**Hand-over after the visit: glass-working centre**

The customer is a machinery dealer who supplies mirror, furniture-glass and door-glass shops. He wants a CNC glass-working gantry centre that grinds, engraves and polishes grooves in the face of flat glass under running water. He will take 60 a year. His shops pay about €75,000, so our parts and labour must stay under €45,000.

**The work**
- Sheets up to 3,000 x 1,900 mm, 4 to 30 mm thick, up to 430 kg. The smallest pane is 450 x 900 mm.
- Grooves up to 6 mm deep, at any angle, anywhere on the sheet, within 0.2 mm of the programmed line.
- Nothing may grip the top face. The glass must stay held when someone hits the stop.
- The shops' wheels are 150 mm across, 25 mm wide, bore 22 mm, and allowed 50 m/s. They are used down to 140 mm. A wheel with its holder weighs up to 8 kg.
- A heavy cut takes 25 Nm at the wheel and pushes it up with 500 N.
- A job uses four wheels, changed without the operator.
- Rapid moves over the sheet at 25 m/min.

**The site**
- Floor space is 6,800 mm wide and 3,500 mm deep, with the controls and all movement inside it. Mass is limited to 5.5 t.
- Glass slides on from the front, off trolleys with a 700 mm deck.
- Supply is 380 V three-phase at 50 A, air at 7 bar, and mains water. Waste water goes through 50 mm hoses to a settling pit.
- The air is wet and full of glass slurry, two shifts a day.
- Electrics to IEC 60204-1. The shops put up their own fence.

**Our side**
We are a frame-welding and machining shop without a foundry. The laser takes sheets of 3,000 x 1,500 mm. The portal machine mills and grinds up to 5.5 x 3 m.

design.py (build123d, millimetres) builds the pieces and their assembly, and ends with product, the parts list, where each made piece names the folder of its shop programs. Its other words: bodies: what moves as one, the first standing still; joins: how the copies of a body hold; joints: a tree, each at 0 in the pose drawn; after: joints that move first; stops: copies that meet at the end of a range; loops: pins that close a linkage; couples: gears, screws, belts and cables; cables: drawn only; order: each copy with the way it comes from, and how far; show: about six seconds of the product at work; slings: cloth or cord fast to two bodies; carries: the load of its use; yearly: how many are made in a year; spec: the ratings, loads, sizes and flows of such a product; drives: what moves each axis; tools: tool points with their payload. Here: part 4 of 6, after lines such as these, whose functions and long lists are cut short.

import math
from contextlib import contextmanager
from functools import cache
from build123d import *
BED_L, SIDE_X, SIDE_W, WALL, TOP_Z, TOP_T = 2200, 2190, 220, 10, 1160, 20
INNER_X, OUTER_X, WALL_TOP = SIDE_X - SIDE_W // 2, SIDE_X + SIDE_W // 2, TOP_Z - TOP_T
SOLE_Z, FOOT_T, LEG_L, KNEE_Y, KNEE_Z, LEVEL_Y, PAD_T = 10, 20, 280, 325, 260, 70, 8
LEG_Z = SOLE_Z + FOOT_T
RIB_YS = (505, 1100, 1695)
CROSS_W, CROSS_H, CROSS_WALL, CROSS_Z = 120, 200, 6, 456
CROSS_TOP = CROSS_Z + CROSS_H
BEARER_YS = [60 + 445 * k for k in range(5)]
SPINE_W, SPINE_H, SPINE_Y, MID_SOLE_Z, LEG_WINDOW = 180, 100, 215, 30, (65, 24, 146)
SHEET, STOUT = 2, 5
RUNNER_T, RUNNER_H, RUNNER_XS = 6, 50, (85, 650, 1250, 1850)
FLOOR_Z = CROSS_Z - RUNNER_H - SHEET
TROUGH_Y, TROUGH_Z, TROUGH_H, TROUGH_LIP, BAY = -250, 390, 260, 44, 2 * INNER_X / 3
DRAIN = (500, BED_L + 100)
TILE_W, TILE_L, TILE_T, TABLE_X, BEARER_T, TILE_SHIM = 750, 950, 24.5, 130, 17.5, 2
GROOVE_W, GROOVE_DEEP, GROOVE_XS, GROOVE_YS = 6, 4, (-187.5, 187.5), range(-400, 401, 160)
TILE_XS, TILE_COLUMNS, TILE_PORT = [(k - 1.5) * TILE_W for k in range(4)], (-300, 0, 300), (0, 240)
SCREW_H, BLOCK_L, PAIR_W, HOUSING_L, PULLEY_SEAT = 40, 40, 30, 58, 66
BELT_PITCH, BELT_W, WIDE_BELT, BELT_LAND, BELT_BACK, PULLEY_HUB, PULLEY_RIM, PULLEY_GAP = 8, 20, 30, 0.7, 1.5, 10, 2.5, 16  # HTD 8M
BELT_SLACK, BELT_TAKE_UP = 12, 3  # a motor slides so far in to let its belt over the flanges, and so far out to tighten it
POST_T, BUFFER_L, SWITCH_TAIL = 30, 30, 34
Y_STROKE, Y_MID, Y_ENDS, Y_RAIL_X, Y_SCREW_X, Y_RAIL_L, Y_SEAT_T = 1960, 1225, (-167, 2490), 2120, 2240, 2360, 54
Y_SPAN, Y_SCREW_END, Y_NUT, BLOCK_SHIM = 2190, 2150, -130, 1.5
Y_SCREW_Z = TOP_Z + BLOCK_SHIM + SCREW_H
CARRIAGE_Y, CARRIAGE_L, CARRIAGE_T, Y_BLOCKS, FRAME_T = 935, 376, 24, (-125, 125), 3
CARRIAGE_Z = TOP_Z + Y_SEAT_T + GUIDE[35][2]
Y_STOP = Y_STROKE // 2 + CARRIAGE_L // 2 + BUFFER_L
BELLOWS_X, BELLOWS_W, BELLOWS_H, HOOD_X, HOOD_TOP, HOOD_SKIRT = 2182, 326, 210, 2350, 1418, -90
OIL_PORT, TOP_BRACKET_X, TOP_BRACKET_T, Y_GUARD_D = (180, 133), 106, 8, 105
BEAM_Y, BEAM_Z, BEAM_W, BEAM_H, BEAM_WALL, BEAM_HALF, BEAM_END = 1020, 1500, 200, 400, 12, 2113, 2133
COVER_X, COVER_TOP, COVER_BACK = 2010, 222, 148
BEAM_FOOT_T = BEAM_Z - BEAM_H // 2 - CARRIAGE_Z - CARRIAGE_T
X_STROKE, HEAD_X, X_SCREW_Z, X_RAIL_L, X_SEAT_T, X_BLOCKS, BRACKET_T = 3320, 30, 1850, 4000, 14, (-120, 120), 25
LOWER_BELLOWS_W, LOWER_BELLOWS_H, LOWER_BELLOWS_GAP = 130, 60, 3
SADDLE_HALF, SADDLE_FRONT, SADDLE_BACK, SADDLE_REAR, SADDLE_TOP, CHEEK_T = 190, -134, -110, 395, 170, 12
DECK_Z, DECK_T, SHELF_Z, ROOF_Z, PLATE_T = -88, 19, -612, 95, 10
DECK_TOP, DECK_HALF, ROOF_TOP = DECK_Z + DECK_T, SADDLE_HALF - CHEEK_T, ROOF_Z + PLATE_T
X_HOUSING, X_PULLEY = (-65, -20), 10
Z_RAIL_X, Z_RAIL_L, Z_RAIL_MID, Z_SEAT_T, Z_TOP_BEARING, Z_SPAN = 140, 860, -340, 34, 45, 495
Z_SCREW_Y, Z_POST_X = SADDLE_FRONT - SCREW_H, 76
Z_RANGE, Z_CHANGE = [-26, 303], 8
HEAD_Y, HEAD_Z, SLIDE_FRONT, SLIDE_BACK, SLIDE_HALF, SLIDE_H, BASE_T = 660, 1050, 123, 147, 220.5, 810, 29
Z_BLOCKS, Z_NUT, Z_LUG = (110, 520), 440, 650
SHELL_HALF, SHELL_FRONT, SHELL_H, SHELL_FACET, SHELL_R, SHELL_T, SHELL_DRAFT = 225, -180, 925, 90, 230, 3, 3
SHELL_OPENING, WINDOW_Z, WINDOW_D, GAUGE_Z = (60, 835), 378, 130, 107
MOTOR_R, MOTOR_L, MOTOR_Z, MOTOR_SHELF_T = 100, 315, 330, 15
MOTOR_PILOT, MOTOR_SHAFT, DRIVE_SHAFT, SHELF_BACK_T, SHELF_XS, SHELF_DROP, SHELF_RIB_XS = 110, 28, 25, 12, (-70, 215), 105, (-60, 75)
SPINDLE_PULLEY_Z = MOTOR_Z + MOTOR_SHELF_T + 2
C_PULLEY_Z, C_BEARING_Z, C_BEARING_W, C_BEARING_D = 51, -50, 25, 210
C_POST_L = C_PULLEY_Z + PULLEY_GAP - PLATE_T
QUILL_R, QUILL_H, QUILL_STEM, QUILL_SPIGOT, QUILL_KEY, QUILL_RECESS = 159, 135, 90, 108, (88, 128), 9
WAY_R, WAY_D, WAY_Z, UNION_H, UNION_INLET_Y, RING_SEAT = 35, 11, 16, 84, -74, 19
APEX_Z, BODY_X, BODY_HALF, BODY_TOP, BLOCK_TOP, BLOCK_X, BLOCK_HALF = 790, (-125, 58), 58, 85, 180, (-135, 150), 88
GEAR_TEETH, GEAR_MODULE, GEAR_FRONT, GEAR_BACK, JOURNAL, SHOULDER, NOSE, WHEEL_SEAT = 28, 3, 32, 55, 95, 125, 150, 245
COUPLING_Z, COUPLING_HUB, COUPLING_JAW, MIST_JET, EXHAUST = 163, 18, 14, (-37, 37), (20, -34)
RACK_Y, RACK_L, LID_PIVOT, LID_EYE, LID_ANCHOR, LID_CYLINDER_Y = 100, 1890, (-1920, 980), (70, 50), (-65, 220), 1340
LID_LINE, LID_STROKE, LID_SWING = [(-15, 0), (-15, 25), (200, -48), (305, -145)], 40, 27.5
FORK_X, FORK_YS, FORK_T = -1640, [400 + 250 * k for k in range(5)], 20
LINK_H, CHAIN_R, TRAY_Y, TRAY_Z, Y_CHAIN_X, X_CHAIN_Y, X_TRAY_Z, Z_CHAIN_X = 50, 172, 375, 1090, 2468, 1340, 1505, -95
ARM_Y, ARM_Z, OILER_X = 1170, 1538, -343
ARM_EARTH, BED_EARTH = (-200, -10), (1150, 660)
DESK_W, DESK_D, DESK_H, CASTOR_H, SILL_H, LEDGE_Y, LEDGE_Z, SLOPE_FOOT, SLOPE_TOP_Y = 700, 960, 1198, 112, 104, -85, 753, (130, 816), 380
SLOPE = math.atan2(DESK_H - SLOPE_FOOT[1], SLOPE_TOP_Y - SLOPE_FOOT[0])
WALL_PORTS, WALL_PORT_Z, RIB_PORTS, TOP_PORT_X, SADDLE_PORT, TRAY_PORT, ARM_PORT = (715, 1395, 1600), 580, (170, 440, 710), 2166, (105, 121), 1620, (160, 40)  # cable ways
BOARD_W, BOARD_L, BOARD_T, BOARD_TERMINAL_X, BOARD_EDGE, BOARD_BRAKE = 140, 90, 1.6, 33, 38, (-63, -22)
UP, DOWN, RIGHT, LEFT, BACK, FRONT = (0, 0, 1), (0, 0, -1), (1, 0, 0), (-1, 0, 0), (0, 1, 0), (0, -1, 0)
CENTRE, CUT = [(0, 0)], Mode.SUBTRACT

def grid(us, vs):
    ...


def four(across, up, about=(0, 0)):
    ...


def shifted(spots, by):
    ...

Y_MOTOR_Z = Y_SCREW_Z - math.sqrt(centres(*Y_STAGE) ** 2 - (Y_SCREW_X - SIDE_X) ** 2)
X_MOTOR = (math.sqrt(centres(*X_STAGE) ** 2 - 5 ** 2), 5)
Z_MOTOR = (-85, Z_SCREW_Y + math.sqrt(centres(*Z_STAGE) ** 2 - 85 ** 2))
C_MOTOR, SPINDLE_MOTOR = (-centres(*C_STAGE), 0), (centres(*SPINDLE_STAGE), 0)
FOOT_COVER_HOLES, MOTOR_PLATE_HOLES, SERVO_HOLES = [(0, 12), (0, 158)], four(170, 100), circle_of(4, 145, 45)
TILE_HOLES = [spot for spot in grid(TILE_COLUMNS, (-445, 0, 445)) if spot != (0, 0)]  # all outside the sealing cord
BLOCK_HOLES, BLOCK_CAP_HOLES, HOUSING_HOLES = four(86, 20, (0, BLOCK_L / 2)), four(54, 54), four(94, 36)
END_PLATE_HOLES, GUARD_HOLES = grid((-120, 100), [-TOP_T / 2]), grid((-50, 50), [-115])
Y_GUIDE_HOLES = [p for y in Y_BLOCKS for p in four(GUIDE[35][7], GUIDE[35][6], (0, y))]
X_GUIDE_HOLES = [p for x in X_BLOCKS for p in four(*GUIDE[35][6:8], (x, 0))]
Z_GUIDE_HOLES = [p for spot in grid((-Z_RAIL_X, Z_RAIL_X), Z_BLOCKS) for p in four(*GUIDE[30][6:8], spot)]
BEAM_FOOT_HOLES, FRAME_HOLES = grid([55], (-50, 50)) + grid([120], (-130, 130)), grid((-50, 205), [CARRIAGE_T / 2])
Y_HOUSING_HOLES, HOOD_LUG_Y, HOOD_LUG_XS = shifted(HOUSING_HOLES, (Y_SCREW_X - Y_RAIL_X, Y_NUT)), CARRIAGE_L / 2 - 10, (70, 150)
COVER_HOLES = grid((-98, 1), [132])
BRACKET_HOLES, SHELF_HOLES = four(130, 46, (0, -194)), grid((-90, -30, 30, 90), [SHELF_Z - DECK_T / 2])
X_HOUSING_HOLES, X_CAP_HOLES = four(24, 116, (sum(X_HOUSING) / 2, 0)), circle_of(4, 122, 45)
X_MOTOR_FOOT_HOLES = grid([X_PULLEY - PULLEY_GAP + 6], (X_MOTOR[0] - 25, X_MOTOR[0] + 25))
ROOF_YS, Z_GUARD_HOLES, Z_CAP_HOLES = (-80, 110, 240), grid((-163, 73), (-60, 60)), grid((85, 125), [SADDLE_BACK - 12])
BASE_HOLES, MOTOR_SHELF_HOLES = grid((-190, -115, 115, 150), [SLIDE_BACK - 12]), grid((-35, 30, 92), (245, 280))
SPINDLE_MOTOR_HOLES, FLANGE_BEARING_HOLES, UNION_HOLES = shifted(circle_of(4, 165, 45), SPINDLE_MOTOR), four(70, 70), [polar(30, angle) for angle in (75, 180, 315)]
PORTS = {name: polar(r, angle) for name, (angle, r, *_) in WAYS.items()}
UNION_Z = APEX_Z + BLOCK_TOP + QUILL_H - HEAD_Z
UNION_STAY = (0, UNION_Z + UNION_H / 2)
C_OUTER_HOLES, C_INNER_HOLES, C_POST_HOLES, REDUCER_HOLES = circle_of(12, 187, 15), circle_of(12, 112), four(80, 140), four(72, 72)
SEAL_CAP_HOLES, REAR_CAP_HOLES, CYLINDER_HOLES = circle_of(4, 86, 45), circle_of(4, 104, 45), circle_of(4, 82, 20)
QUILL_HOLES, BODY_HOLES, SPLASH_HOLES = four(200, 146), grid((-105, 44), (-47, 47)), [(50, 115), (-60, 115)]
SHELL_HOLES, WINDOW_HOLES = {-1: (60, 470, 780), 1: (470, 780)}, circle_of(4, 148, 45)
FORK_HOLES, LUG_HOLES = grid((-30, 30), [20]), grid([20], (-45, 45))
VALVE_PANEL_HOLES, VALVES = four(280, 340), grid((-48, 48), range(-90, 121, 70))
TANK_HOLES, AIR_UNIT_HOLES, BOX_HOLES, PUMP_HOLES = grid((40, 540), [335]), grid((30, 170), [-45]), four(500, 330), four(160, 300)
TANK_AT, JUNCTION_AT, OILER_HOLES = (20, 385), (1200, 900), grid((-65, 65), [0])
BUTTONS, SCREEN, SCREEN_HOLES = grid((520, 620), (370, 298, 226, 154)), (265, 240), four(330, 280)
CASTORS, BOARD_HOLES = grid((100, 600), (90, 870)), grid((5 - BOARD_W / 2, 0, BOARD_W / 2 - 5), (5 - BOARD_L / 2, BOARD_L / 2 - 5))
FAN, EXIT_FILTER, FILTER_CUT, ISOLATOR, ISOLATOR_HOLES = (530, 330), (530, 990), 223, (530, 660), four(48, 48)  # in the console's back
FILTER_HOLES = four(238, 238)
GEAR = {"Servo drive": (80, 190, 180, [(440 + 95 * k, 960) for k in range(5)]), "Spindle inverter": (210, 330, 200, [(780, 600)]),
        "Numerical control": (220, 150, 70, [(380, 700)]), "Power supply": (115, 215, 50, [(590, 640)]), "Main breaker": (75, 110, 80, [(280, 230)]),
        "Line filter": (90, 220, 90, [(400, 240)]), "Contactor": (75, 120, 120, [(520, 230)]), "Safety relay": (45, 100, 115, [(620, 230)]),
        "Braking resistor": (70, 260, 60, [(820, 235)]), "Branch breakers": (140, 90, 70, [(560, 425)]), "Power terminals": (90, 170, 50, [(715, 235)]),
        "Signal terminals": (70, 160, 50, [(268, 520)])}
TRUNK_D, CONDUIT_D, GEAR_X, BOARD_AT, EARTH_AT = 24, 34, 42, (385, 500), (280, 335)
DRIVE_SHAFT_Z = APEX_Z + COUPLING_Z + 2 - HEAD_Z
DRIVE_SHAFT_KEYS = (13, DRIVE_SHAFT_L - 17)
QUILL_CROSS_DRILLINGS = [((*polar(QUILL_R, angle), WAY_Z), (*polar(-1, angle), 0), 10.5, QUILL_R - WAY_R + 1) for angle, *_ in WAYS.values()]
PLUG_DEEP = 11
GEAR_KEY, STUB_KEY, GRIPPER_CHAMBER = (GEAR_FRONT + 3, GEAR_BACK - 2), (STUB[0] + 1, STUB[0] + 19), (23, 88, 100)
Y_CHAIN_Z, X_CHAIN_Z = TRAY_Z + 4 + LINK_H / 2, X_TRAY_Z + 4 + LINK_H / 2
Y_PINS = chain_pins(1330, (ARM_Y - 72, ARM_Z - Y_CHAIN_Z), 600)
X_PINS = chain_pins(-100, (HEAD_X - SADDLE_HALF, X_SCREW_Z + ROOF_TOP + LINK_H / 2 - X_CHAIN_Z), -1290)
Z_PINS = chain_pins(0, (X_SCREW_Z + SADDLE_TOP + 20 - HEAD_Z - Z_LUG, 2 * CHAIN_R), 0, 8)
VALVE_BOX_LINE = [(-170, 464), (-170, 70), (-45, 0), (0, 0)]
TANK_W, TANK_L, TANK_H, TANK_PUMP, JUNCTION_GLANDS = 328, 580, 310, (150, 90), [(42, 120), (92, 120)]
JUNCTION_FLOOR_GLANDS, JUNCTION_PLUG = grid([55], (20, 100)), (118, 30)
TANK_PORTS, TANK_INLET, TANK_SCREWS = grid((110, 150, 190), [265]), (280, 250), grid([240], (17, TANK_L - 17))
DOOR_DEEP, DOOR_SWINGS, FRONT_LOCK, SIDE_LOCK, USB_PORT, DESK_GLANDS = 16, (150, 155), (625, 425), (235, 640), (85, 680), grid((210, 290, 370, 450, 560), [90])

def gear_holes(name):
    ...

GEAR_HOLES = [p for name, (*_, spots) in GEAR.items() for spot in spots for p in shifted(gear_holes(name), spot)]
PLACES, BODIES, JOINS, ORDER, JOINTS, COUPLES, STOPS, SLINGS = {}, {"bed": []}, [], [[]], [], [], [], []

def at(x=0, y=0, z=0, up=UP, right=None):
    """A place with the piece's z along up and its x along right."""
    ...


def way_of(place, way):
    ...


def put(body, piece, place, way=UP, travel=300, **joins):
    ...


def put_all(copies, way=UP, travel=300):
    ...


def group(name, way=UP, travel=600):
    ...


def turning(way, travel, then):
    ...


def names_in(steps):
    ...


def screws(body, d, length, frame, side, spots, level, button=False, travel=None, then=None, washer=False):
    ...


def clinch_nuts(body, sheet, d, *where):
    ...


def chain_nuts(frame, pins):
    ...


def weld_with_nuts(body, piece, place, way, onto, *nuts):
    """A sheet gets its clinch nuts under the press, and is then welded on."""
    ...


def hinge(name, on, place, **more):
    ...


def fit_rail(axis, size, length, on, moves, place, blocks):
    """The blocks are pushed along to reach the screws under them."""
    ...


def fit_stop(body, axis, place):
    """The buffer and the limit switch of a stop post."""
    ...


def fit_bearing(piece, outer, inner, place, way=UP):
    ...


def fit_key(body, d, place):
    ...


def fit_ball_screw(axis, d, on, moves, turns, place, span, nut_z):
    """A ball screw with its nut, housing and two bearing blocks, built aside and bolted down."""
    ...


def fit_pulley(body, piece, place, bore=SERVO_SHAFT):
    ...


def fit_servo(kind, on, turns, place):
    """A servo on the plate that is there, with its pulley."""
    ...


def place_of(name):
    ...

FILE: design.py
def fit_belt(piece, on, motor, small, driven, large, unit, inward, width=BELT_W):
    """The motor's unit, its screws still slack, is slid inward in its slots while the belt goes over the flanges, and is then drawn back and tightened."""
    a, b = ((place_of(name) * at(z=PULLEY_HUB + PULLEY_RIM + width / 2)).position for name in (large, small))
    axis = way_of(place_of(large), UP)
    name = put(on, piece, at(*a, axis, b - a), axis, 40)
    ORDER[-1][-1]["aside"] = {copy: [BELT_SLACK * v for v in inward] for copy in unit}
    COUPLES.append({"follows": motor, "drive": driven, "between": [small, large], "belt": name})


def fit_in_panel(body, piece, place, thickness=SHEET, then=None):
    name = put(body, piece, place, way_of(place, UP), 70)
    put(body, "Panel nut", place * at(z=-thickness - 5), turning(way_of(place, DOWN), 100, then), 45)
    return name


SIDES, ENDS = (1, -1), (at(), at(0, BED_L, 0, UP, LEFT))
HANDS = {1: "right", -1: "left"}
Y_CHAIN, X_CHAIN = at(Y_CHAIN_X, 0, Y_CHAIN_Z, RIGHT), at(0, X_CHAIN_Y, X_CHAIN_Z, FRONT)

# The two side frames
inner_wall, outer_wall, frame_ends, y_posts = {}, {}, {}, {}
for s in SIDES:
    side, outward = at(s * SIDE_X), (s, 0, 0)
    with group(f"{HANDS[s]} side frame", outward):
        wall = inner_wall[s] = put("bed", "Side wall", at(s * (INNER_X + WALL / 2)))
        floor = put("bed", "Frame floor", side, outward, weld=[wall])
        for y in RIB_YS:
            put("bed", "Frame rib", side * at(0, y, KNEE_Z + 6), outward, weld=[wall, floor])
        frame_ends[s] = [put("bed", "Frame end", side * end * at(z=LEG_Z), way_of(end, FRONT), weld=[wall]) for end in ENDS]
        outer_wall[s] = put("bed", "Service wall" if s > 0 else "Side wall", at(s * (OUTER_X - WALL / 2)), outward, weld=[floor, *frame_ends[s]])
        for end, plate in zip(ENDS, frame_ends[s]):
            put("bed", "Foot plate", side * end * at(z=SOLE_Z), DOWN, weld=[wall, outer_wall[s], plate])
        top = put("bed", "Frame top", at(s * SIDE_X, 0, TOP_Z - TOP_T * (s < 0), (0, 0, s), outward), weld=[wall, outer_wall[s]])
        for e in SIDES:
            put("bed", "Top bracket", side * at(e * TOP_BRACKET_X, BED_L, WALL_TOP), BACK, weld=[top, frame_ends[s][1]])
        seat = put("bed", "Y rail seat", at(s * Y_RAIL_X, Y_MID, TOP_Z, UP, BACK), weld=[top])
        y_posts[s] = [put("bed", "Y stop post", at(s * Y_RAIL_X, Y_MID + e * Y_STOP, TOP_Z + Y_SEAT_T, UP, (0, -e, 0)), weld=[seat]) for e in (-1, 1)]
    if s == 1:
        cross_beams = [put("bed", "Cross beam", at(0, y, CROSS_Z + CROSS_H / 2), LEFT, weld=[wall]) for y in (*BEARER_YS, BED_L - CROSS_W / 2)]
JOINS += [[name, inner_wall[-1], "weld"] for name in cross_beams]

# Bearers, trough and middle legs. The bearers' and the rail seats' tops are ground in one setting when the bed is welded.
# Stainless is welded to mild steel with 309L wire, and the trough's seams are welded tight.
for y, name in zip(BEARER_YS, cross_beams):
    put("bed", "Table bearer", at(TABLE_X, y, CROSS_TOP), weld=[name])
runners = {s * x: put("bed", "Floor runner", at(s * x, 0, CROSS_Z - RUNNER_H), DOWN, weld=cross_beams) for s in SIDES for x in RUNNER_XS}
floors = [put("bed", "Trough floor", at(k * BAY, 0, FLOOR_Z), DOWN, weld=[name for x, name in runners.items() if round(x / BAY) == k]) for k in (-1, 0, 1)]
JOINS += [[a, b, "weld"] for a, b in zip([inner_wall[-1], *floors], [*floors, inner_wall[1]])]
for floor in floors:
    put("bed", "Drain spigot", place_of(floor) * at(*DRAIN), DOWN, weld=[floor])
spine = put("bed", "Spine", at(0, SPINE_Y, FLOOR_Z - SPINE_H / 2), DOWN, weld=[floors[1]])
feet = []
for end, turn in zip(ENDS, SIDES):
    out = way_of(end, FRONT)
    panels = [put("bed", "Trough panel", end * at(k * BAY, TROUGH_Y, TROUGH_Z), out, weld=[floors[1 + k * turn]]) for k in (-1, 0, 1)]
    for x, on in ((36 - 1.5 * BAY, panels[:1]), (-BAY / 2, panels[:2]), (BAY / 2, panels[1:]), (1.5 * BAY - 36, panels[2:])):
        put("bed", "Trough rib", end * at(x, TROUGH_Y + TROUGH_LIP / 2, TROUGH_Z), out, weld=on)
    leg = put("bed", "Middle leg", end * at(0, SPINE_Y + SPINE_H / 2, MID_SOLE_Z + FOOT_T), DOWN, weld=[spine])
    put("bed", "Middle foot", end * at(0, SPINE_Y + SPINE_H / 2, MID_SOLE_Z), DOWN, weld=[leg])
    feet.append((end * at(0, SPINE_Y, MID_SOLE_Z + FOOT_T), end * at(0, SPINE_Y + SPINE_H / 2)))
    for s in SIDES:
        cap = put("bed", "Trough end", end * at(s * (INNER_X + SHEET / 2), TROUGH_Y, TROUGH_Z), out, weld=[panels[1 + s], frame_ends[s * turn][turn < 0]])
        JOINS.append([cap, floors[1 + s * turn], "weld"])
        for piece, y in (("Inner gusset", LEG_L - WALL), ("Outer gusset", 1.5 * WALL)):
            put("bed", piece, end * at(s * INNER_X, y, FLOOR_Z, UP, (-s, 0, 0)), way_of(end, (-s, 0, 0)), weld=[inner_wall[s * turn], floors[1 + s * turn]])
        feet.append((end * at(s * SIDE_X, 0, LEG_Z), end * at(s * SIDE_X, LEVEL_Y)))
for s, y in ((-1, 42), (-1, BED_L - 42), (1, BED_L - 42)):
    put("bed", "Splash panel", at(s * INNER_X, y, CROSS_TOP + 126, (-s, 0, 0)), (-s, 0, 0), weld=[inner_wall[s]])

# What else is welded to the bed: rack, tray, valve box and shelf
RACK, VALVE_BOX, TANK, JUNCTION = at(LID_PIVOT[0], RACK_Y, LID_PIVOT[1]), at(SIDE_X - 5, 0, 675), at(OUTER_X, *TANK_AT), at(OUTER_X, *JUNCTION_AT)
SHELF, AIR = at(OUTER_X, 1780, 380), at(OUTER_X + 28, TRAY_Y, TRAY_Z)
bar = put("bed", "Fork bar", at(FORK_X, 0, CROSS_TOP), weld=cross_beams[1:5])
for y in (8, RACK_L - 8):
    put("bed", "Rack end", RACK * at(0, y), weld=[bar])
put("bed", "Cylinder bracket", at(LID_PIVOT[0], LID_CYLINDER_Y + 8, LID_PIVOT[1]), RIGHT, weld=[inner_wall[-1]])
tray = weld_with_nuts("bed", "Y chain tray", at(OUTER_X, TRAY_Y, TRAY_Z), RIGHT, outer_wall[1], chain_nuts(Y_CHAIN, Y_PINS))
put("bed", "Air unit plate", AIR, FRONT, weld=[tray])
put("bed", "Pump shelf", SHELF, RIGHT, weld=[outer_wall[1]])
with group("valve box", FRONT):
    box = put("bed", "Valve box", VALVE_BOX)
    clinch_nuts("bed", box, 4, VALVE_BOX, "+Y", shifted(VALVE_PANEL_HOLES, (0, 270)), VALVE_BOX_LINE[0][0] + SHEET)
    for s in SIDES:
        put("bed", "Valve box side", VALVE_BOX * at(s * 159), (s, 0, 0), weld=[box])
JOINS.append([box, frame_ends[1][0], "weld"])

# Grommets, levelling, table and rack
for s, x, used in ((1, INNER_X + WALL / 2, WALL_PORTS), (1, OUTER_X - WALL / 2, WALL_PORTS[1:]), (-1, INNER_X + WALL / 2, WALL_PORTS[1:]), (-1, OUTER_X - WALL / 2, ())):
    put_all([("bed", "Wall grommet" if y in used else "Wall plug", at(s * x, y, WALL_PORT_Z, RIGHT)) for y in WALL_PORTS], (s, 0, 0), 240)
for cover, pad in feet:
    out = way_of(cover, FRONT)
    put("bed", "Levelling nut", pad * at(z=cover.position.Z), [[0, 0, 40], [0, 200 * out[1], 0]])
    bolt = put("bed", "Levelling bolt", pad * at(z=PAD_T + 68), [[0, 0, 75], [0, 200 * out[1], 0]])
    put("bed", "Levelling pad", pad, DOWN, 20, rests=[bolt])
    put("bed", "Foot cover", cover, out, 50)
    screws("bed", 5, 10, cover, "-Y", FOOT_COVER_HOLES, -SHEET, button=True)
TILES = [at(TABLE_X + x, y, CROSS_TOP + BEARER_T + TILE_SHIM) for x in TILE_XS for y in (TILE_L / 2, 1.5 * TILE_L)]
for k, tile in enumerate(TILES):
    put_all([("bed", "Tile shim", tile * at(*spot, -TILE_SHIM)) for spot in TILE_HOLES], UP, 30)
    with group(f"vacuum zone {k + 1}"):
        plate = put("bed", "Table tile", tile)
        put("bed", "Sealing cord", tile * at(z=TILE_T - GROOVE_DEEP), UP, 30, press=[plate])
        put("bed", "Hose fitting", tile * at(*TILE_PORT, 0, DOWN), DOWN, 30)
    screws("bed", 8, 30, tile, "+Z", TILE_HOLES, TILE_T - 10)
for y in FORK_YS:
    put("bed", "Tool fork", at(FORK_X, y, CROSS_TOP))
    screws("bed", 6, 35, at(FORK_X, y, CROSS_TOP), "+X", FORK_HOLES, FORK_T, washer=True)
with group("lid"):
    lid = put("lid", "Rack lid", RACK)
    put("lid", "Lid end", RACK, FRONT, weld=[lid])
    put("lid", "Lid end", RACK * at(0, RACK_L - FRAME_T), BACK, weld=[lid])
    slope = (Vector(LID_LINE[2]) - Vector(LID_LINE[1])).normalized()
    put("lid", "Lid stiffener", RACK * at(LID_LINE[1][0], 0, LID_LINE[1][1], (-slope.Y, 0, slope.X), (slope.X, 0, slope.Y)) * at(92, 0, -11.5), DOWN, weld=[lid])
    put("lid", "Lid lug", at(LID_PIVOT[0], LID_CYLINDER_Y + 8, LID_PIVOT[1]), weld=[lid])
put("bed", "Lid pivot", RACK * at(0, 4, 0, FRONT), FRONT, 30)
put("bed", "Lid pivot", RACK * at(0, RACK_L - 4, 0, BACK), BACK, 30)
ANCHOR, EYE = (Vector(LID_PIVOT[0] + x, LID_CYLINDER_Y, LID_PIVOT[1] + z) for x, z in (LID_ANCHOR, LID_EYE))
STROKE_WAY = (EYE - ANCHOR).normalized()
cylinder = at(*ANCHOR, tuple(STROKE_WAY), Vector(BACK).cross(STROKE_WAY))
lid_cylinder = put_all([("lid cylinder", "Lid cylinder barrel", cylinder), ("lid rod", "Lid cylinder rod", cylinder)], FRONT)
for body, point in (("bed", ANCHOR), ("lid", EYE)):
    put(body, "Cylinder pivot", at(*(point + Vector(0, 8, 0)), FRONT), FRONT, 40)

# Y axis
Y_RANGE = [Y_MID - Y_STROKE // 2 - CARRIAGE_Y, Y_MID + Y_STROKE // 2 - CARRIAGE_Y]
CARRIAGES = {s: at(s * Y_RAIL_X, CARRIAGE_Y, CARRIAGE_Z, UP, (s, 0, 0)) for s in SIDES}
y_motors = {}
for s in SIDES:
    screw, motor, mount = f"{HANDS[s]} y screw", f"{HANDS[s]} y motor", at(s * SIDE_X, BED_L, Y_MOTOR_Z)
    buffers = [fit_stop("bed", "Y", place_of(post)) for post in y_posts[s]]
    fit_rail("Y", 35, Y_RAIL_L, "bed", "bridge", at(s * Y_RAIL_X, Y_MID, TOP_Z + Y_SEAT_T, UP, BACK), [CARRIAGE_Y - Y_MID + y for y in Y_BLOCKS])
    large, _ = fit_ball_screw("Y", 40, "bed", "bridge", screw, at(s * Y_SCREW_X, Y_SCREW_END, Y_SCREW_Z, BACK, LEFT), Y_SPAN, CARRIAGE_Y + Y_NUT + HOUSING_L / 2 - Y_SCREW_END)
    with group(motor + " unit", BACK, 300) as unit:
        put("bed", "Y motor plate", mount)
        y_motors[s], small = fit_servo("Servo", "bed", motor, mount * at(up=BACK))
    screws("bed", 8, 20, mount, "+Y", MOTOR_PLATE_HOLES, PLATE_T, washer=True)
    fit_belt("Y belt", "bed", motor, small, screw, large, names_in(unit), UP)
    put("bed", "Y belt guard", mount, BACK)
    screws("bed", 5, 10, mount, "+Y", GUARD_HOLES, SHEET, button=True)
    plate = put("bridge", "Carriage plate", CARRIAGES[s])
    screws("bridge", 10, 25, CARRIAGES[s], "+Z", Y_GUIDE_HOLES, 13)
    screws("bridge", 8, 25, CARRIAGES[s], "+Z", [(x, s * y) for x, y in Y_HOUSING_HOLES], 13)
    STOPS += [{"joint": "y", "at": end, "between": [plate, buffer]} for end, buffer in zip(Y_RANGE, buffers)]

# Bridge
X_RANGE = [-X_STROKE // 2 - HEAD_X, X_STROKE // 2 - HEAD_X]
BEAM, BEAM_BACK = at(0, BEAM_Y, BEAM_Z), BEAM_Y + BEAM_W // 2
X_SEATS = (BEAM * at(z=BEAM_H / 2), BEAM * at(0, 0, -BEAM_H / 2, DOWN))
x_posts, tabs = {}, {}
with group("bridge weldment"):
    beam = put("bridge", "Beam", BEAM)
    for seat in X_SEATS:
        put("bridge", "X rail seat", seat, way_of(seat, UP), weld=[beam])
    for s in SIDES:
        end = put("bridge", "Beam end", BEAM * at(s * BEAM_HALF, 0, 0, UP, (s, 0, 0)), (s, 0, 0), weld=[beam])
        put("bridge", "Beam foot", at(s * Y_RAIL_X, CARRIAGE_Y, CARRIAGE_Z + CARRIAGE_T + BEAM_FOOT_T * (s < 0), (0, 0, s), (s, 0, 0)), DOWN, weld=[beam, end])
        tabs[s] = put("bridge", "Bellows tab", BEAM * at(s * COVER_X, 0, -BEAM_H / 2, UP, (s, 0, 0)), DOWN, weld=[beam])
        x_posts[s] = put("bridge", "X stop post", at(s * (X_STROKE / 2 + SADDLE_HALF + BUFFER_L), BEAM_BACK, X_SCREW_Z - 195, BACK, (-s, 0, 0)), BACK, weld=[beam])
    weld_with_nuts("bridge", "X chain tray", at(0, BEAM_BACK, X_TRAY_Z), BACK, beam, chain_nuts(X_CHAIN, X_PINS))
    put("bridge", "Cable tray", at(0, BEAM_BACK, X_TRAY_Z), BACK, weld=[beam])
    spacer = put("bridge", "Arm spacer", at(COVER_X - 50, BEAM_BACK, ARM_Z), BACK, weld=[beam])
    arm = put("bridge", "Chain arm", at(Y_CHAIN_X, ARM_Y + 20, ARM_Z), BACK, weld=[spacer])
    put("bridge", "Chain ledge", at(Y_CHAIN_X, Y_PINS[1][-1].X, ARM_Z - LINK_H / 2), FRONT, weld=[arm])
for s in SIDES:
    screws("bridge", 12, 35, CARRIAGES[s], "+Z", BEAM_FOOT_HOLES, CARRIAGE_T + BEAM_FOOT_T)
x_buffers = {s: fit_stop("bridge", "X", place_of(x_posts[s])) for s in SIDES}
for seat in X_SEATS:
    fit_rail("X", 35, X_RAIL_L, "bridge", "saddle", seat * at(z=X_SEAT_T), [HEAD_X + x for x in X_BLOCKS])
frames = {}
for s in SIDES:
    frames[s], hood_top = [], HOOD_TOP - CARRIAGE_Z
    for e, piece in ((-1, "Front carriage frame"), (1, "Carriage frame")):
        with group(f"{HANDS[s]} {piece.lower()}", (0, e, 0)):
            frame = put("bridge", piece, CARRIAGES[s] * at(0, s * e * (CARRIAGE_L + FRAME_T) / 2))
            put("bridge", "Hood lug", CARRIAGES[s] * at(0, s * e * HOOD_LUG_Y, hood_top - SHEET), (0, -e, 0), weld=[frame])
            if e > 0:
                put("bridge", "Oil grommet", place_of(frame) * at(OIL_PORT[0], 0, OIL_PORT[1], BACK), BACK, 20)
        screws("bridge", 6, 12, CARRIAGES[s], "+Y" if s * e > 0 else "-Y", FRAME_HOLES, s * e * (CARRIAGE_L / 2 + FRAME_T), button=True)
        frames[s].append(frame)
    with group(f"{HANDS[s]} end cover"):
        band = put("bridge", "End cover band", BEAM * at(s * (COVER_X + BEAM_END) / 2))
        sides = [put("bridge", "End cover cheek", BEAM * at(s * x), (e, 0, 0), weld=[band]) for x, e in ((COVER_X + SHEET / 2, -s), (BEAM_END - SHEET / 2, s))]
        put("bridge", "End cover tab", CARRIAGES[s] * at(0, s * (STOUT - CARRIAGE_L) / 2), DOWN, weld=sides)
    screws("bridge", 5, 10, CARRIAGES[s], "-Y" if s > 0 else "+Y", COVER_HOLES, -s * (CARRIAGE_L / 2 + FRAME_T), button=True)
    put("bridge", "Carriage hood", CARRIAGES[s], FRONT, 400)
    screws("bridge", 5, 10, CARRIAGES[s], "+Z", grid(HOOD_LUG_XS, (-HOOD_LUG_Y, HOOD_LUG_Y)), hood_top, button=True)

# Saddle and X drive
SADDLE = at(HEAD_X, BEAM_Y, X_SCREW_Z)
X_NUT, X_MOUNT = SADDLE * at(up=RIGHT), SADDLE * at(X_PULLEY - PULLEY_GAP, *X_MOTOR)
Z_SEATS = [SADDLE * at(s * Z_RAIL_X, SADDLE_FRONT, Z_RAIL_MID, FRONT, UP) for s in SIDES]
Z_NUT_LEVEL = HEAD_Z + Z_NUT - X_SCREW_Z
cheeks, gussets, collars, brackets = {}, {}, {}, {}
with group("saddle", UP, 1000):
    plate = put("saddle", "Saddle plate", SADDLE)
    deck = put("saddle", "Saddle deck", SADDLE, BACK, weld=[plate])
    for s, seat in zip(SIDES, Z_SEATS):
        cheeks[s] = put("saddle", "Saddle cheek", SADDLE * at(s * (SADDLE_HALF - CHEEK_T / 2)), (s, 0, 0), weld=[plate, deck])
        collars[s] = [put("saddle", "Bellows collar", SADDLE * at(s * SADDLE_HALF, up=(s, 0, 0)), (s, 0, 0), weld=[cheeks[s]])]
        put("saddle", "Z rail seat", seat, FRONT, weld=[plate])
    z_posts = [put("saddle", "Stop post", SADDLE * at(Z_POST_X, SADDLE_FRONT, Z_NUT_LEVEL + z + e * (HOUSING_L / 2 + BUFFER_L), FRONT, (0, 0, -e)), FRONT, weld=[plate]) for e, z in zip((-1, 1), Z_RANGE)]
    with group("x nut unit"):
        x_nut = put("x nut", "X ball nut", X_NUT)
        put("saddle", "X bearing cap", X_NUT * at(z=X_HOUSING[1]), LEFT)
        fit_bearing("X bearing", "saddle", "x nut", X_NUT * at(z=X_HOUSING[1] - 32), DOWN)
        put("x nut", "X lock nut", X_NUT * at(0, 0, X_HOUSING[1] - 32, DOWN), LEFT)
        put("saddle", "X nut housing", X_NUT, LEFT)
        screws("saddle", 5, 16, X_NUT, "+Z", X_CAP_HOLES, X_HOUSING[1] + 6)
        large = fit_pulley("x nut", "X pulley", X_NUT * at(z=X_PULLEY), 75)
    screws("saddle", 10, 35, SADDLE, "-Z", X_HOUSING_HOLES, DECK_Z)
    with group("x motor unit") as unit:
        put("saddle", "X motor plate", X_MOUNT)
        x_motor, small = fit_servo("Servo", "saddle", "x motor", X_MOUNT * at(up=RIGHT, right=DOWN))
    screws("saddle", 6, 30, SADDLE, "-Z", X_MOTOR_FOOT_HOLES, DECK_Z, washer=True)
    sliding = names_in(unit + ORDER[-1][-2:])
    hinge("x nut", "saddle", X_NUT)
    COUPLES.append({"follows": "x nut", "drive": "x", "ratio": 360 / 40, "between": [x_nut, "X ball screw-1"], "unit": True})
    fit_belt("X belt", "saddle", "x motor", small, "x nut", large, sliding, FRONT)  # it rings the screw, which is drawn back for a new belt
screws("saddle", 10, 30, SADDLE, "+Z", X_GUIDE_HOLES, DECK_TOP)
with group("saddle shelf", DOWN, 200):
    shelf = put("saddle", "Saddle shelf", SADDLE)
    for s in SIDES:
        gussets[s] = put("saddle", "Shelf gusset", SADDLE * at(s * (SADDLE_HALF - CHEEK_T / 2), 0, SHELF_Z), (s, 0, 0), weld=[shelf])
screws("saddle", 10, 30, SADDLE, "-Z", X_GUIDE_HOLES, SHELF_Z - DECK_T)
screws("saddle", 10, 40, SADDLE, "-Y", SHELF_HOLES, SADDLE_FRONT)
STOPS += [{"joint": "x", "at": end, "between": [cheeks[s], x_buffers[s]]} for end, s in zip(X_RANGE, (-1, 1))]
put("bridge", "X ball screw", at(0, BEAM_Y, X_SCREW_Z, RIGHT), RIGHT, 4500)
for s in SIDES:
    outward, bracket = (s, 0, 0), at(s * BEAM_END, BEAM_Y, X_SCREW_Z, UP, (s, 0, 0))
    sleeve = put("saddle", f"{HANDS[s].capitalize()} screw bellows", SADDLE * at(s * (SADDLE_HALF + 5), up=outward), outward, 2100)
    clips = put_all([("saddle", "Hose clip", SADDLE * at(s * (SADDLE_HALF + 4), up=outward)), ("bridge", "Hose clip", bracket * at(-4, up=LEFT))], outward, 2100)
    with group(f"{HANDS[s]} screw bracket", outward, 200):
        brackets[s] = put("bridge", "Screw bracket", bracket)
        collars[s].append(put("bridge", "Bellows collar", bracket * at(up=LEFT), (-s, 0, 0), weld=[brackets[s]]))
    screws("bridge", 12, 30, bracket, "+X", BRACKET_HOLES, 13)
    put("bridge", "Shaft lock nut", bracket * at(BRACKET_T, up=RIGHT), outward, 40)
    put("bridge", "Set screw", bracket * at(BRACKET_T / 2, 0, 23), UP, 50)
    JOINS += [[clip, name, "clamp"] for clip, collar in zip(clips, collars[s]) for name in (sleeve, collar)]
    SLINGS.append([sleeve, "bridge", "saddle"])

# Z axis
HEAD, ANGLE = at(HEAD_X, HEAD_Y, HEAD_Z), at(HEAD_X, HEAD_Y, APEX_Z)
z_buffers = [fit_stop("saddle", "Z", place_of(post)) for post in z_posts]
for seat in Z_SEATS:
    fit_rail("Z", 30, Z_RAIL_L, "saddle", "slide", seat * at(z=Z_SEAT_T), [HEAD_Z + z - X_SCREW_Z - Z_RAIL_MID for z in Z_BLOCKS])
large, housing = fit_ball_screw("Z", 32, "saddle", "slide", "z screw", SADDLE * at(0, Z_SCREW_Y, Z_TOP_BEARING, UP, LEFT), Z_SPAN, Z_NUT_LEVEL + HOUSING_L / 2 - Z_TOP_BEARING)
STOPS += [{"joint": "z", "at": end, "between": [housing, buffer]} for end, buffer in zip(Z_RANGE, z_buffers)]
with group("z motor unit") as unit:
    put("saddle", "Saddle roof", SADDLE)
    z_motor, small = fit_servo("Brake servo", "saddle", "z motor", SADDLE * at(*Z_MOTOR, ROOF_Z))
screws("saddle", 6, 20, SADDLE, "+Z", grid((CHEEK_T / 2 - SADDLE_HALF, SADDLE_HALF - CHEEK_T / 2), ROOF_YS), ROOF_TOP, washer=True)
fit_belt("Z belt", "saddle", "z motor", small, "z screw", large, names_in(unit), FRONT)
Z_CHAIN = at(HEAD_X + Z_CHAIN_X, HEAD_Y + SLIDE_FRONT - LINK_H / 2 + 2 * CHAIN_R, X_SCREW_Z + SADDLE_TOP + 70, LEFT, DOWN)
with group("z belt guard"):
    guard = put("saddle", "Z belt guard", SADDLE * at(z=ROOF_TOP))
    weld_with_nuts("saddle", "Z chain bracket", at(*(Z_CHAIN * at(70, -LINK_H / 2)).position), UP, guard, chain_nuts(Z_CHAIN, Z_PINS))
screws("saddle", 6, 12, SADDLE, "+Z", Z_GUARD_HOLES, ROOF_TOP + FRAME_T, button=True)
put("saddle", "Z pulley cap", SADDLE * at(z=SADDLE_TOP))
screws("saddle", 6, 12, SADDLE, "+Z", Z_CAP_HOLES, SADDLE_TOP + SHEET, button=True)
put("slide", "Slide plate", HEAD, FRONT, 600)
screws("slide", 8, 35, HEAD, "-Y", Z_GUIDE_HOLES + shifted(HOUSING_HOLES, (0, Z_NUT)), SLIDE_FRONT)
put("slide", "C motor post", HEAD * at(UNION_STAY[0], SLIDE_FRONT, UNION_STAY[1], FRONT), FRONT)
screws("slide", 8, 80, HEAD, "-Y", [UNION_STAY], SLIDE_FRONT - C_POST_L)


def fit_geared_shaft(turns, piece, place):
    """A shaft of the angle head with its cap, seal, bearings, spacer and key."""
    put(turns, piece, place)
    with group(f"{turns} cap", way_of(place, DOWN), 250):
        cap = put("c", "Seal cap", place * at(z=SHOULDER))
        put("c", "Shaft seal", place * at(z=SHOULDER + 4), way_of(place, UP), 30, press=[cap])
    fit_bearing("Shaft bearing", "c", turns, place * at(z=JOURNAL), DOWN)
    put(turns, "Gear spacer", place, way_of(place, DOWN), 200)
    fit_key(turns, 30, place * at(z=sum(GEAR_KEY) / 2))


def fit_gear(turns, place):
    screws("c", 5, 20, place, "+Z", SEAL_CAP_HOLES, SHOULDER + 12)
    gear = put(turns, "Bevel gear", place, way_of(place, DOWN), 200)
    put(turns, "Shaft lock nut", place * at(0, 0, GEAR_FRONT, DOWN), way_of(place, DOWN), 200)
    return gear


def fit_coupling_hub(place):
    put("spindle", "Coupling hub", place, way_of(place, UP), 40)
    put("spindle", "Set screw", place * at(0, DRIVE_SHAFT / 2 + 10, -(COUPLING_JAW + COUPLING_HUB) / 2, BACK), way_of(place, BACK), 20)


# C axis and angle head, built on the bench and offered up under the slide
WHEEL_AXIS, TAIL, C_MOUNT = ANGLE * at(up=LEFT, right=UP), ANGLE * at(BODY_X[1], up=RIGHT), HEAD * at(*C_MOTOR, C_PULLEY_Z + PULLEY_GAP)
DRIVE, UNION_AT = HEAD * at(0, 0, DRIVE_SHAFT_Z, UP, (-1, -1, 0)), HEAD * at(z=UNION_Z)
JET = ANGLE * at(MIST_JET[0], BODY_HALF, MIST_JET[1], BACK)
with group("c axis", FRONT):
    base = put("slide", "Head base", HEAD)
    put("slide", "Quill seal", HEAD * at(0, 0, C_BEARING_Z + C_BEARING_W + 14, DOWN), DOWN, 40, press=[base])
    fit_bearing("C bearing", "slide", "c", HEAD * at(z=C_BEARING_Z), DOWN)
    screws("slide", 8, 35, HEAD, "-Z", C_OUTER_HOLES, C_BEARING_Z + 8.6)
    with group("quill unit", DOWN):
        quill = put("c", "Quill", ANGLE * at(z=BLOCK_TOP))
        for mouth, way, *_ in QUILL_CROSS_DRILLINGS:
            out = tuple(-v for v in way)
            put("c", "Way plug", place_of(quill) * at(*(Vector(mouth) + Vector(way) * PLUG_DEEP), out, UP), out, 20)
        outer, _ = fit_bearing("Tail bearing", "c", "spindle", place_of(quill) * at(z=QUILL_RECESS), DOWN)
        JOINS.append([outer, quill, "press"])  # the drive shaft floats in the inner ring
    screws("c", 8, 30, ANGLE, "-Z", C_INNER_HOLES, BLOCK_TOP + 15)
    fit_key("c", QUILL_STEM, place_of(quill) * at(0, 0, sum(QUILL_KEY) / 2, UP, FRONT))
    large = put("c", "C pulley", HEAD * at(0, 0, C_PULLEY_Z, DOWN, FRONT))
    put("c", "Set screw", HEAD * at(-QUILL_STEM / 2 - 10, 0, C_PULLEY_Z - 5, LEFT), LEFT, 15)
    put_all([("slide", "C motor post", HEAD * at(*spot)) for spot in shifted(C_POST_HOLES, C_MOTOR)])
    with group("c motor unit") as unit:
        put("slide", "C motor plate", C_MOUNT)
        c_motor = put_all([("slide", "C gear motor", C_MOUNT * at(up=DOWN)), ("c motor", "C output shaft", C_MOUNT * at(up=DOWN))])
        screws("slide", 6, 20, C_MOUNT, "-Z", REDUCER_HOLES, -PLATE_T)
        small = fit_pulley("c motor", "C motor pulley", C_MOUNT * at(0, 0, -PULLEY_GAP, DOWN))
    fit_belt("C belt", "slide", "c motor", small, "c", large, names_in(unit), RIGHT, WIDE_BELT)
    screws("slide", 8, 90, C_MOUNT, "+Z", C_POST_HOLES, 0, washer=True)
    put_all([("c", "Union rotor", UNION_AT), ("slide", "Union housing", UNION_AT)])
    screws("c", 8, 100, UNION_AT, "+Z", UNION_HOLES, UNION_H)
    with group("drive shaft unit", DOWN):
        put("spindle", "Drive shaft", DRIVE)
        fit_key("spindle", DRIVE_SHAFT, DRIVE * at(z=DRIVE_SHAFT_KEYS[0]))
        fit_coupling_hub(ANGLE * at(0, 0, COUPLING_Z, DOWN, (-1, -1, 0)))
    fit_bearing("Flange bearing", "slide", "spindle", HEAD * at(0, 0, MOTOR_Z, DOWN), DOWN)
    put("spindle", "Set screw", HEAD * at(0, -DRIVE_SHAFT / 2 - 10, MOTOR_Z - 33, FRONT), FRONT, 15)
    with group("angle head", DOWN):
        put("c", "Gear body", ANGLE)
        with group("wheel shaft unit", LEFT):
            fit_geared_shaft("wheel", "Wheel shaft", WHEEL_AXIS)
        wheel_gear = fit_gear("wheel", WHEEL_AXIS)
        _, inner = fit_bearing("Tail bearing", "c", "wheel", TAIL * at(z=-12))
        JOINS.append([inner, "Wheel shaft-1", "press"])  # the outer ring floats in the cap
        put("c", "Rear cap", TAIL, RIGHT)
        screws("c", 5, 20, TAIL, "+Z", REAR_CAP_HOLES, 12)
        put("wheel", "Drawbar", WHEEL_AXIS, RIGHT)
        put("wheel", "Wheel holder", WHEEL_AXIS, LEFT)
        put("wheel", "Diamond wheel", WHEEL_AXIS * at(z=WHEEL_SEAT), LEFT)
        put("wheel", "Wheel nut", WHEEL_AXIS * at(z=WHEEL_SEAT + 25), LEFT)
        with group("input unit"):
            put("c", "Head block", ANGLE)
            with group("input shaft unit"):
                fit_geared_shaft("spindle", "Input shaft", ANGLE)
                fit_key("spindle", DRIVE_SHAFT, ANGLE * at(z=sum(STUB_KEY) / 2))
                fit_coupling_hub(ANGLE * at(z=COUPLING_Z))
            put("c", "Centring ring", ANGLE * at(z=BODY_TOP), DOWN)
            input_gear = fit_gear("spindle", ANGLE)
        screws("c", 8, 80, ANGLE, "+Z", BODY_HOLES, BODY_TOP + 65)
        put("c", "Mist nozzle", JET, BACK, 60)
        put("c", "Oil trap", ANGLE * at(EXHAUST[0], -BODY_HALF, EXHAUST[1], FRONT), FRONT, 20)
        put("spindle", "Coupling spider", ANGLE * at(z=COUPLING_Z), UP, 40)
        put_all([("c", "Water ring", ANGLE * at(*port, BLOCK_TOP - 0.75)) for port in PORTS.values()], UP, 20)
    screws("c", 10, 80, ANGLE, "-Z", QUILL_HOLES, BLOCK_TOP - 62)
screws("slide", 10, 30, HEAD, "-Z", BASE_HOLES, -13)
put("c", "Coolant nozzle", ANGLE * at(*PORTS["water"], BODY_TOP), DOWN, 20)
put("c", "Release cylinder", TAIL * at(z=36), RIGHT)
screws("c", 5, 60, TAIL, "+Z", CYLINDER_HOLES, 84)
for name in ("air", "mist"):
    put("c", "Air fitting", ANGLE * at(*PORTS[name], BODY_TOP, DOWN), DOWN, 20)
put("c", "Splash guard", ANGLE * at(0, -BLOCK_HALF), FRONT)
screws("c", 12, 20, ANGLE, "-Y", SPLASH_HOLES, -BLOCK_HALF - FRAME_T)

# Spindle motor. Its flange bearing finds its place on the drive shaft before its screws are tightened.
MOTOR = HEAD * at(*SPINDLE_MOTOR, MOTOR_Z)
with group("spindle motor unit", [[0, -10, 0], [0, 0, 200], [0, -400, 0]]) as unit:
    shelf = put("slide", "Motor shelf", HEAD)
    back = put("slide", "Motor shelf back", HEAD, BACK, weld=[shelf])
    for x in SHELF_RIB_XS:
        put("slide", "Motor shelf rib", HEAD * at(x, 0, MOTOR_Z), DOWN, weld=[shelf, back])
    welded = len(unit)
    spindle = put_all([("slide", "Spindle housing", MOTOR), ("spindle motor", "Spindle rotor", MOTOR)], DOWN)
    screws("slide", 10, 35, HEAD, "+Z", SPINDLE_MOTOR_HOLES, MOTOR_Z + MOTOR_SHELF_T, washer=True)
    small = fit_pulley("spindle motor", "Spindle motor pulley", HEAD * at(*SPINDLE_MOTOR, SPINDLE_PULLEY_Z), MOTOR_SHAFT)

screws("slide", 10, 30, HEAD, "-Y", MOTOR_SHELF_HOLES, SLIDE_FRONT - SHELF_BACK_T)
screws("slide", 10, 25, HEAD, "-Z", FLANGE_BEARING_HOLES, MOTOR_Z - 13, travel=55, then=(0, -400, 0))
fit_key("spindle", DRIVE_SHAFT, DRIVE * at(z=DRIVE_SHAFT_KEYS[1]))
large = fit_pulley("spindle", "Spindle pulley", DRIVE * at(z=SPINDLE_PULLEY_Z - DRIVE_SHAFT_Z), DRIVE_SHAFT)
fit_belt("Spindle belt", "slide", "spindle motor", small, "spindle", large, names_in(unit[welded:]), LEFT, WIDE_BELT)
hinge("spindle motor", "slide", MOTOR)
hinge("c", "slide", HEAD)
hinge("c motor", "slide", C_MOUNT)
hinge("spindle", "c", HEAD)  # its turn is counted from the angle head, whose gears it drives
hinge("wheel", "c", WHEEL_AXIS)
COUPLES.append({"follows": "wheel", "drive": "spindle", "ratio": -1, "between": [wheel_gear, input_gear]})

# Chains, covers and bellows
CHAINS = {"Y": (Y_CHAIN, Y_PINS, "bed", "bridge"), "X": (X_CHAIN, X_PINS, "bridge", "saddle"), "Z": (Z_CHAIN, Z_PINS, "saddle", "slide")}
for axis, (frame, (fixed, moving), on, moves) in CHAINS.items():
    put_all([(on, f"{axis} chain fixed run", frame), (moves, f"{axis} chain moving run", frame)], [[0, 0, 70], [300, 0, 0]] if axis == "Y" else [[0, 0, 55], [0, 300, 0]] if axis == "X" else UP, 500)
    for body, pin in ((on, fixed[0]), (moves, moving[-1])):
        screws(body, 6, 16, frame, "+Y", shifted(LUG_HOLES, (pin.X + 30, 0)), pin.Y - LINK_H / 2 + 5, button=True)
with group("head cover", FRONT):
    put("slide", "Head cover", HEAD)
    window = HEAD * at(0, SHELL_FRONT, WINDOW_Z, FRONT)
    put("slide", "Window", window, FRONT)
    put("slide", "Window bezel", window * at(z=3), FRONT)
    screws("slide", 4, 12, window, "-Z", WINDOW_HOLES, -SHELL_T, button=True)
    fit_in_panel("slide", "Air gauge", HEAD * at(0, SHELL_FRONT, GAUGE_Z, FRONT), SHELL_T)
for s, heights in SHELL_HOLES.items():
    screws("slide", 5, 12, HEAD, "+X" if s > 0 else "-X", grid([SLIDE_FRONT + 10], heights), s * (SHELL_HALF - 0.48), button=True)
OILER = at(Y_CHAIN_X + OILER_X, ARM_Y + 20, ARM_Z + 35)
put("bridge", "Lubricator", OILER)
screws("bridge", 6, 16, OILER, "+Z", OILER_HOLES, 6, button=True)
EARTHS = {"bed": at(OUTER_X, *BED_EARTH, RIGHT), "bridge": at(Y_CHAIN_X + ARM_EARTH[0], ARM_Y + 40, ARM_Z + ARM_EARTH[1], BACK, UP)}
for body, place in EARTHS.items():
    put(body, "Earth lug", place, way_of(place, UP), 30)
    screws(body, 6, 12, place, "+Z", CENTRE, 2, button=True)
for s in SIDES:
    for e, y, piece, frame in zip((-1, 1), Y_ENDS, ("Y front bellows", "Y rear bellows"), frames[s]):
        end = at(s * SIDE_X, y + e * STOUT / 2, TOP_Z, UP, (s, 0, 0))
        plate = put("bed", "Bellows end plate", end, (0, e, 0))
        screws("bed", 6, 16, end, "+Y" if s * e > 0 else "-Y", END_PLATE_HOLES, s * e * STOUT / 2, button=True)
        SLINGS.append([put("bed", piece, at(s * BELLOWS_X, y, TOP_Z, UP, (0, -e, 0)), glue=[plate, frame]), "bed", "bridge"])
    start = HEAD_X + s * SADDLE_HALF
    SLINGS.append([put("saddle", f"Upper {HANDS[s]} bellows", at(start, BEAM_Y, BEAM_Z + COVER_TOP + 1, UP, (s, 0, 0)), [[0, 0, 25], [0, -150, 0]], glue=[brackets[s], cheeks[s]]), "bridge", "saddle"])
    SLINGS.append([put("bridge", f"Lower {HANDS[s]} bellows", at(start, BEAM_Y, BEAM_Z - BEAM_H / 2 - X_SEAT_T - LOWER_BELLOWS_GAP, DOWN, (s, 0, 0)), DOWN, 40, glue=[tabs[s], gussets[s]]), "bridge", "saddle"])
put("bed", "Column cover", at(-SIDE_X, 0, Y_MOTOR_Z), FRONT)
screws("bed", 8, 12, at(-SIDE_X, 0, Y_MOTOR_Z), "-Y", MOTOR_PLATE_HOLES, -SHEET, button=True)

# Vacuum, air and water
VALVE_PANEL = VALVE_BOX * at(0, -172, 270, FRONT)
with group("valve panel", FRONT):
    put("bed", "Valve panel", VALVE_PANEL)
    for spot in VALVES:
        fit_in_panel("bed", "Vacuum valve", VALVE_PANEL * at(*spot))
screws("bed", 4, 8, VALVE_PANEL, "+Z", VALVE_PANEL_HOLES, 0, button=True)
with group("tank", RIGHT):
    shell = put("bed", "Tank shell", TANK)
    put("bed", "Tank back", TANK, LEFT, weld=[shell])
    put("bed", "Tank side", TANK, RIGHT, weld=[shell])
    put("bed", "Tank gusset", TANK * at(0, TANK_L, TANK_H + STOUT), BACK, weld=[shell])
    for spot in TANK_SCREWS:
        put("bed", "Tank lug", TANK * at(*spot, TANK_H), weld=[shell])
    fit_in_panel("bed", "Sight glass", TANK * at(205, 0, 205, FRONT))
    fit_in_panel("bed", "Float valve", TANK * at(TANK_INLET[0], TANK_L, TANK_INLET[1], BACK), then=(0, 0, 150))
    put_all([("bed", "Tank grommet", TANK * at(x, TANK_L, z, BACK)) for x, z in TANK_PORTS], BACK, 30)
screws("bed", 8, 12, TANK, "+X", TANK_HOLES, FRAME_T)
put("bed", "Tank top", TANK, RIGHT, 340)
screws("bed", 5, 10, TANK, "+Z", TANK_SCREWS, TANK_H + STOUT, button=True)
put("bed", "Water pump", TANK * at(*TANK_PUMP, TANK_H + STOUT), [[0, 0, 290], [400, 0, 0]])
screws("bed", 5, 10, TANK, "+Z", four(90, 90, TANK_PUMP), TANK_H + STOUT + 5, button=True)
put("bed", "Junction box", JUNCTION, RIGHT)
screws("bed", 8, 12, JUNCTION, "+X", BOX_HOLES, 3)
put("bed", "Blanking plug", JUNCTION * at(JUNCTION_PLUG[0], -275, JUNCTION_PLUG[1], FRONT), FRONT, 20)
put("bed", "Air unit", AIR * at(0, -STOUT), FRONT, 100)
screws("bed", 5, 10, AIR, "-Y", AIR_UNIT_HOLES, -STOUT - 3, button=True)
put("bed", "Vacuum pump", SHELF * at(160, 0, 8), RIGHT)
screws("bed", 8, 20, SHELF, "+Z", shifted(PUMP_HOLES, (160, 0)), 20)

# Console
DESK = Location((2876, 0, CASTOR_H), -2)
PANEL, GEAR_PLATE = DESK * at(0, *SLOPE_FOOT, (0, -math.sin(SLOPE), math.cos(SLOPE))), DESK * at(GEAR_X, up=RIGHT)
to_right, to_left, to_front, to_back = (way_of(DESK, way) for way in (RIGHT, LEFT, FRONT, BACK))
with group("console", RIGHT):
    base = put("bed", "Console base", DESK)
    clinch_nuts("bed", base, 4, DESK, "-Y", shifted(FILTER_HOLES, FAN) + shifted(FILTER_HOLES, EXIT_FILTER), DESK_D - SHEET)
    for y in sorted({y for _, y in CASTORS}):
        put("bed", "Castor bar", DESK * at(0, y, SHEET), weld=[base])
    left = put("bed", "Console left side", DESK, to_left, weld=[base])
    weld_with_nuts("bed", "Mounting plate", DESK, to_right, left, (5, DESK, "-X", GEAR_HOLES, GEAR_X - FRAME_T), (6, DESK, "-X", [EARTH_AT], GEAR_X - FRAME_T))
    right = put("bed", "Console right side", DESK * at(DESK_W - SHEET), to_right, weld=[base])
    door_frame = put("bed", "Door frame", DESK, to_front, weld=[left, right, base])
    put("bed", "Console hood", DESK, weld=[left, right, base, door_frame])
    # Each door: its face, its lock, its hinge line, the hinges' heights, the ways from there to the door and to the post, the post, and the axis it opens about
    DOORS = {"Front door": (at(0, -DOOR_DEEP, 0, BACK), at(FRONT_LOCK[0], -DOOR_DEEP, FRONT_LOCK[1], FRONT), (4.25, -6), (200, 650), RIGHT, BACK, door_frame, DOWN),
             "Side door": (at(DESK_W + DOOR_DEEP, up=LEFT), at(DESK_W + DOOR_DEEP, *SIDE_LOCK, RIGHT, FRONT), (DESK_W + 6, 939.75), (200, 1000), FRONT, LEFT, right, UP)}
    for _, _, (x, y), heights, _, to_post, post, _ in DOORS.values():
        for z in heights:
            pin = DESK * at(x, y, z, UP, to_post)
            put("bed", "Hinge pin", pin, way_of(pin, LEFT), weld=[post])
    put_all([("bed", "Castor", DESK * at(*spot, 0, UP, (-0.8, -0.6, 0) if spot[1] < DESK_D / 2 else (0.8, 0.6, 0))) for spot in CASTORS], DOWN, 30)
    by_side_door, by_front_door = way_of(DESK, (800, 0, 0)), way_of(DESK, (0, -400, 0))
    JOINS.append([*put_all([("bed", piece, PANEL * at(*SCREEN)) for piece in ("Monitor glass", "Monitor")], way_of(PANEL, UP)), "glue"])
    screws("bed", 4, 8, PANEL, "-Z", shifted(SCREEN_HOLES, SCREEN), -SHEET, True, 100, by_side_door)
    for piece, spot in zip(("Power lamp", "Start button", "Stop button", "Key switch", "Start button", "Start button", "Stop button", "Emergency stop"), BUTTONS):
        fit_in_panel("bed", piece, PANEL * at(*spot), then=by_side_door)
    fit_in_panel("bed", "Usb socket", DESK * at(DESK_W, *USB_PORT, RIGHT), then=by_front_door)
    for piece, (*_, spots) in GEAR.items():
        put_all([("bed", piece, GEAR_PLATE * at(*spot)) for spot in spots], to_right, 800)
        screws("bed", 5, 10, GEAR_PLATE, "+Z", [p for spot in spots for p in shifted(gear_holes(piece), spot)], 3, True, 800)
    put_all([("bed", "Standoff", GEAR_PLATE * at(*spot)) for spot in shifted(BOARD_HOLES, BOARD_AT)], to_right, 800)
    put("bed", "Interface board", GEAR_PLATE * at(*BOARD_AT, 10), to_right, 800)
    screws("bed", 3, 6, GEAR_PLATE, "+Z", shifted(BOARD_HOLES, BOARD_AT), 10 + BOARD_T, travel=800)
    fan, exit_filter, isolator = (DESK * at(x, DESK_D, z, BACK) for x, z in (FAN, EXIT_FILTER, ISOLATOR))
    for piece, place in (("Fan", fan), ("Exit filter", exit_filter)):
        put("bed", piece, place, to_back)
        screws("bed", 4, 12, place, "+Z", FILTER_HOLES, 5, button=True)
    put("bed", "Isolator switch", isolator, turning(to_front, 150, by_side_door))
    put("bed", "Isolator handle", isolator, to_back)
    screws("bed", 4, 12, isolator, "+Z", ISOLATOR_HOLES, 4, button=True)
    for x, z in DESK_GLANDS:
        put("bed", "Cable gland" if (x, z) == DESK_GLANDS[-1] else "Conduit gland", DESK * at(x, DESK_D, z, BACK), to_back, 30)
        put("bed", "Gland nut", DESK * at(x, DESK_D - SHEET, z, FRONT), [way_of(DESK, (0, -150, 0)), (0, 0, 100), by_side_door])
    put("bed", "Earth lug", GEAR_PLATE * at(*EARTH_AT), to_right, 800)
    screws("bed", 6, 12, GEAR_PLATE, "+Z", [EARTH_AT], 2, True, 800)
    for (piece, (face, lock, (x, y), heights, to_door, _, post, swing)), angle in zip(DOORS.items(), DOOR_SWINGS):
        body, lock = piece.lower(), DESK * lock
        with group(body, [(0, 0, 20), way_of(lock, (0, 0, 25)), (0, 0, -20), way_of(lock, (0, 0, 300))]):
            door = put(body, piece, DESK * face)
            for z in heights:
                socket = DESK * at(x, y, z, UP, to_door)
                put(body, "Hinge socket", socket, way_of(socket, LEFT), weld=[door])
            put(body, piece + " gasket", DESK * face, way_of(lock, DOWN), 40, glue=[door])
            barrel = fit_in_panel(body, "Door lock", lock, 1.5)
            tongue = put(body + " lock", "Lock tongue", lock * at(right=FRONT), way_of(lock, DOWN), 30)
        hinge(body, "bed", DESK * at(x, y, heights[0], swing), range=[0, angle], holds_by="hand", lifts_off=True)
        hinge(body + " lock", body, lock, range=[0, 90], holds_by=[barrel, tongue])
        STOPS.append({"joint": body, "at": 0, "between": [door, post]})
PLUG = DESK * at(DESK_GLANDS[-1][0] - 400, DESK_D + 700, 55 - CASTOR_H, LEFT)
put("bed", "Mains plug", PLUG)


# ---- Cables and hoses. A route is a list of corners, each on its body.
def on(body, frame, *points):
    return [(body, (frame * Location(tuple(p))).position) for p in points]


def lay(d, route, finish="black rubber"):
    """A cable along a route, its corners rounded to a little over three diameters."""
    legs = [b - a for (_, a), (_, b) in zip(route, route[1:])]
    ways = [leg.normalized() for leg in legs]
    wish = [0, *(max(3.4 * d, 18) * math.tan(math.radians(a.get_angle(b)) / 2) for a, b in zip(ways, ways[1:])), 0]
    room = [(leg.length - 1) / max(a + b, 1e-6) for leg, a, b in zip(legs, wish, wish[1:])]
    through = [(*route[0], ways[0])]
    for k, (body, corner) in enumerate(route[1:-1], 1):
        cut = wish[k] * min(room[k - 1], room[k], max(1, 25 / max(wish[k], 1e-6)) if wish[k] < 12 else 1)
        through += [(body, corner - ways[k - 1] * cut, ways[k - 1]), (body, corner + ways[k] * cut, ways[k])] if wish[k] > 0.01 else [(body, corner, ways[k])]
    CABLES.append({"d": d, "finish": finish, "through": [[body, [round(v, 2) for v in p], [round(v, 4) for v in way]] for body, p, way in through + [(*route[-1], ways[-1])]]})


def in_chain(axis, u, v):
    """The way through a chain, u across its width and v toward the inside of its bend."""
    frame, (fixed, moving), stands, moves = CHAINS[axis]
    pins = [fixed[0] + Vector(35, 0), *fixed, *moving[1:], moving[-1] + Vector(35, 0)]
    pins = [p for p, before in zip(pins, [None] + pins) if before is None or (p - before).length > 1]
    route = []
    for k, (a, pin, b) in enumerate(zip(pins, pins[1:], pins[2:])):
        first, second = (pin - a).normalized(), (b - pin).normalized()
        if first.get_angle(second) > 1 or k in (0, len(pins) - 3):
            inward = (first + second).normalized().cross(Vector(UP))
            route += on(stands if any((pin - p).length < 1 for p in fixed) else moves, frame, pin + inward * v + Vector(0, 0, u if axis == "Y" else -u))
    return route


def tray_to_bridge(u, v):
    x = Y_CHAIN_X + u
    return on("bed", at(), (x, TRAY_PORT + v, Y_CHAIN_Z + v)) + in_chain("Y", u, v) + on("bridge", at(), (x, X_CHAIN_Y + u, ARM_Z - v))


def to_bridge(u, v):
    return on("bed", JUNCTION, (70 + 0.9 * u, 275, -2 * v), (70 + 0.9 * u, TRAY_PORT - JUNCTION.position.Y + v, -2 * v)) + tray_to_bridge(u, v)


def to_saddle(u, v, start=to_bridge):
    return start(u, v) + in_chain("X", u, -v)


def to_head(u, start=to_bridge):
    x = Z_CHAIN_X + u
    return to_saddle(u, 9, start) + on("saddle", SADDLE, (x, X_CHAIN_Y - BEAM_Y + u, 139), (x, 222, 180), (x, 78, 180)) + in_chain("Z", u, 4)[1:]
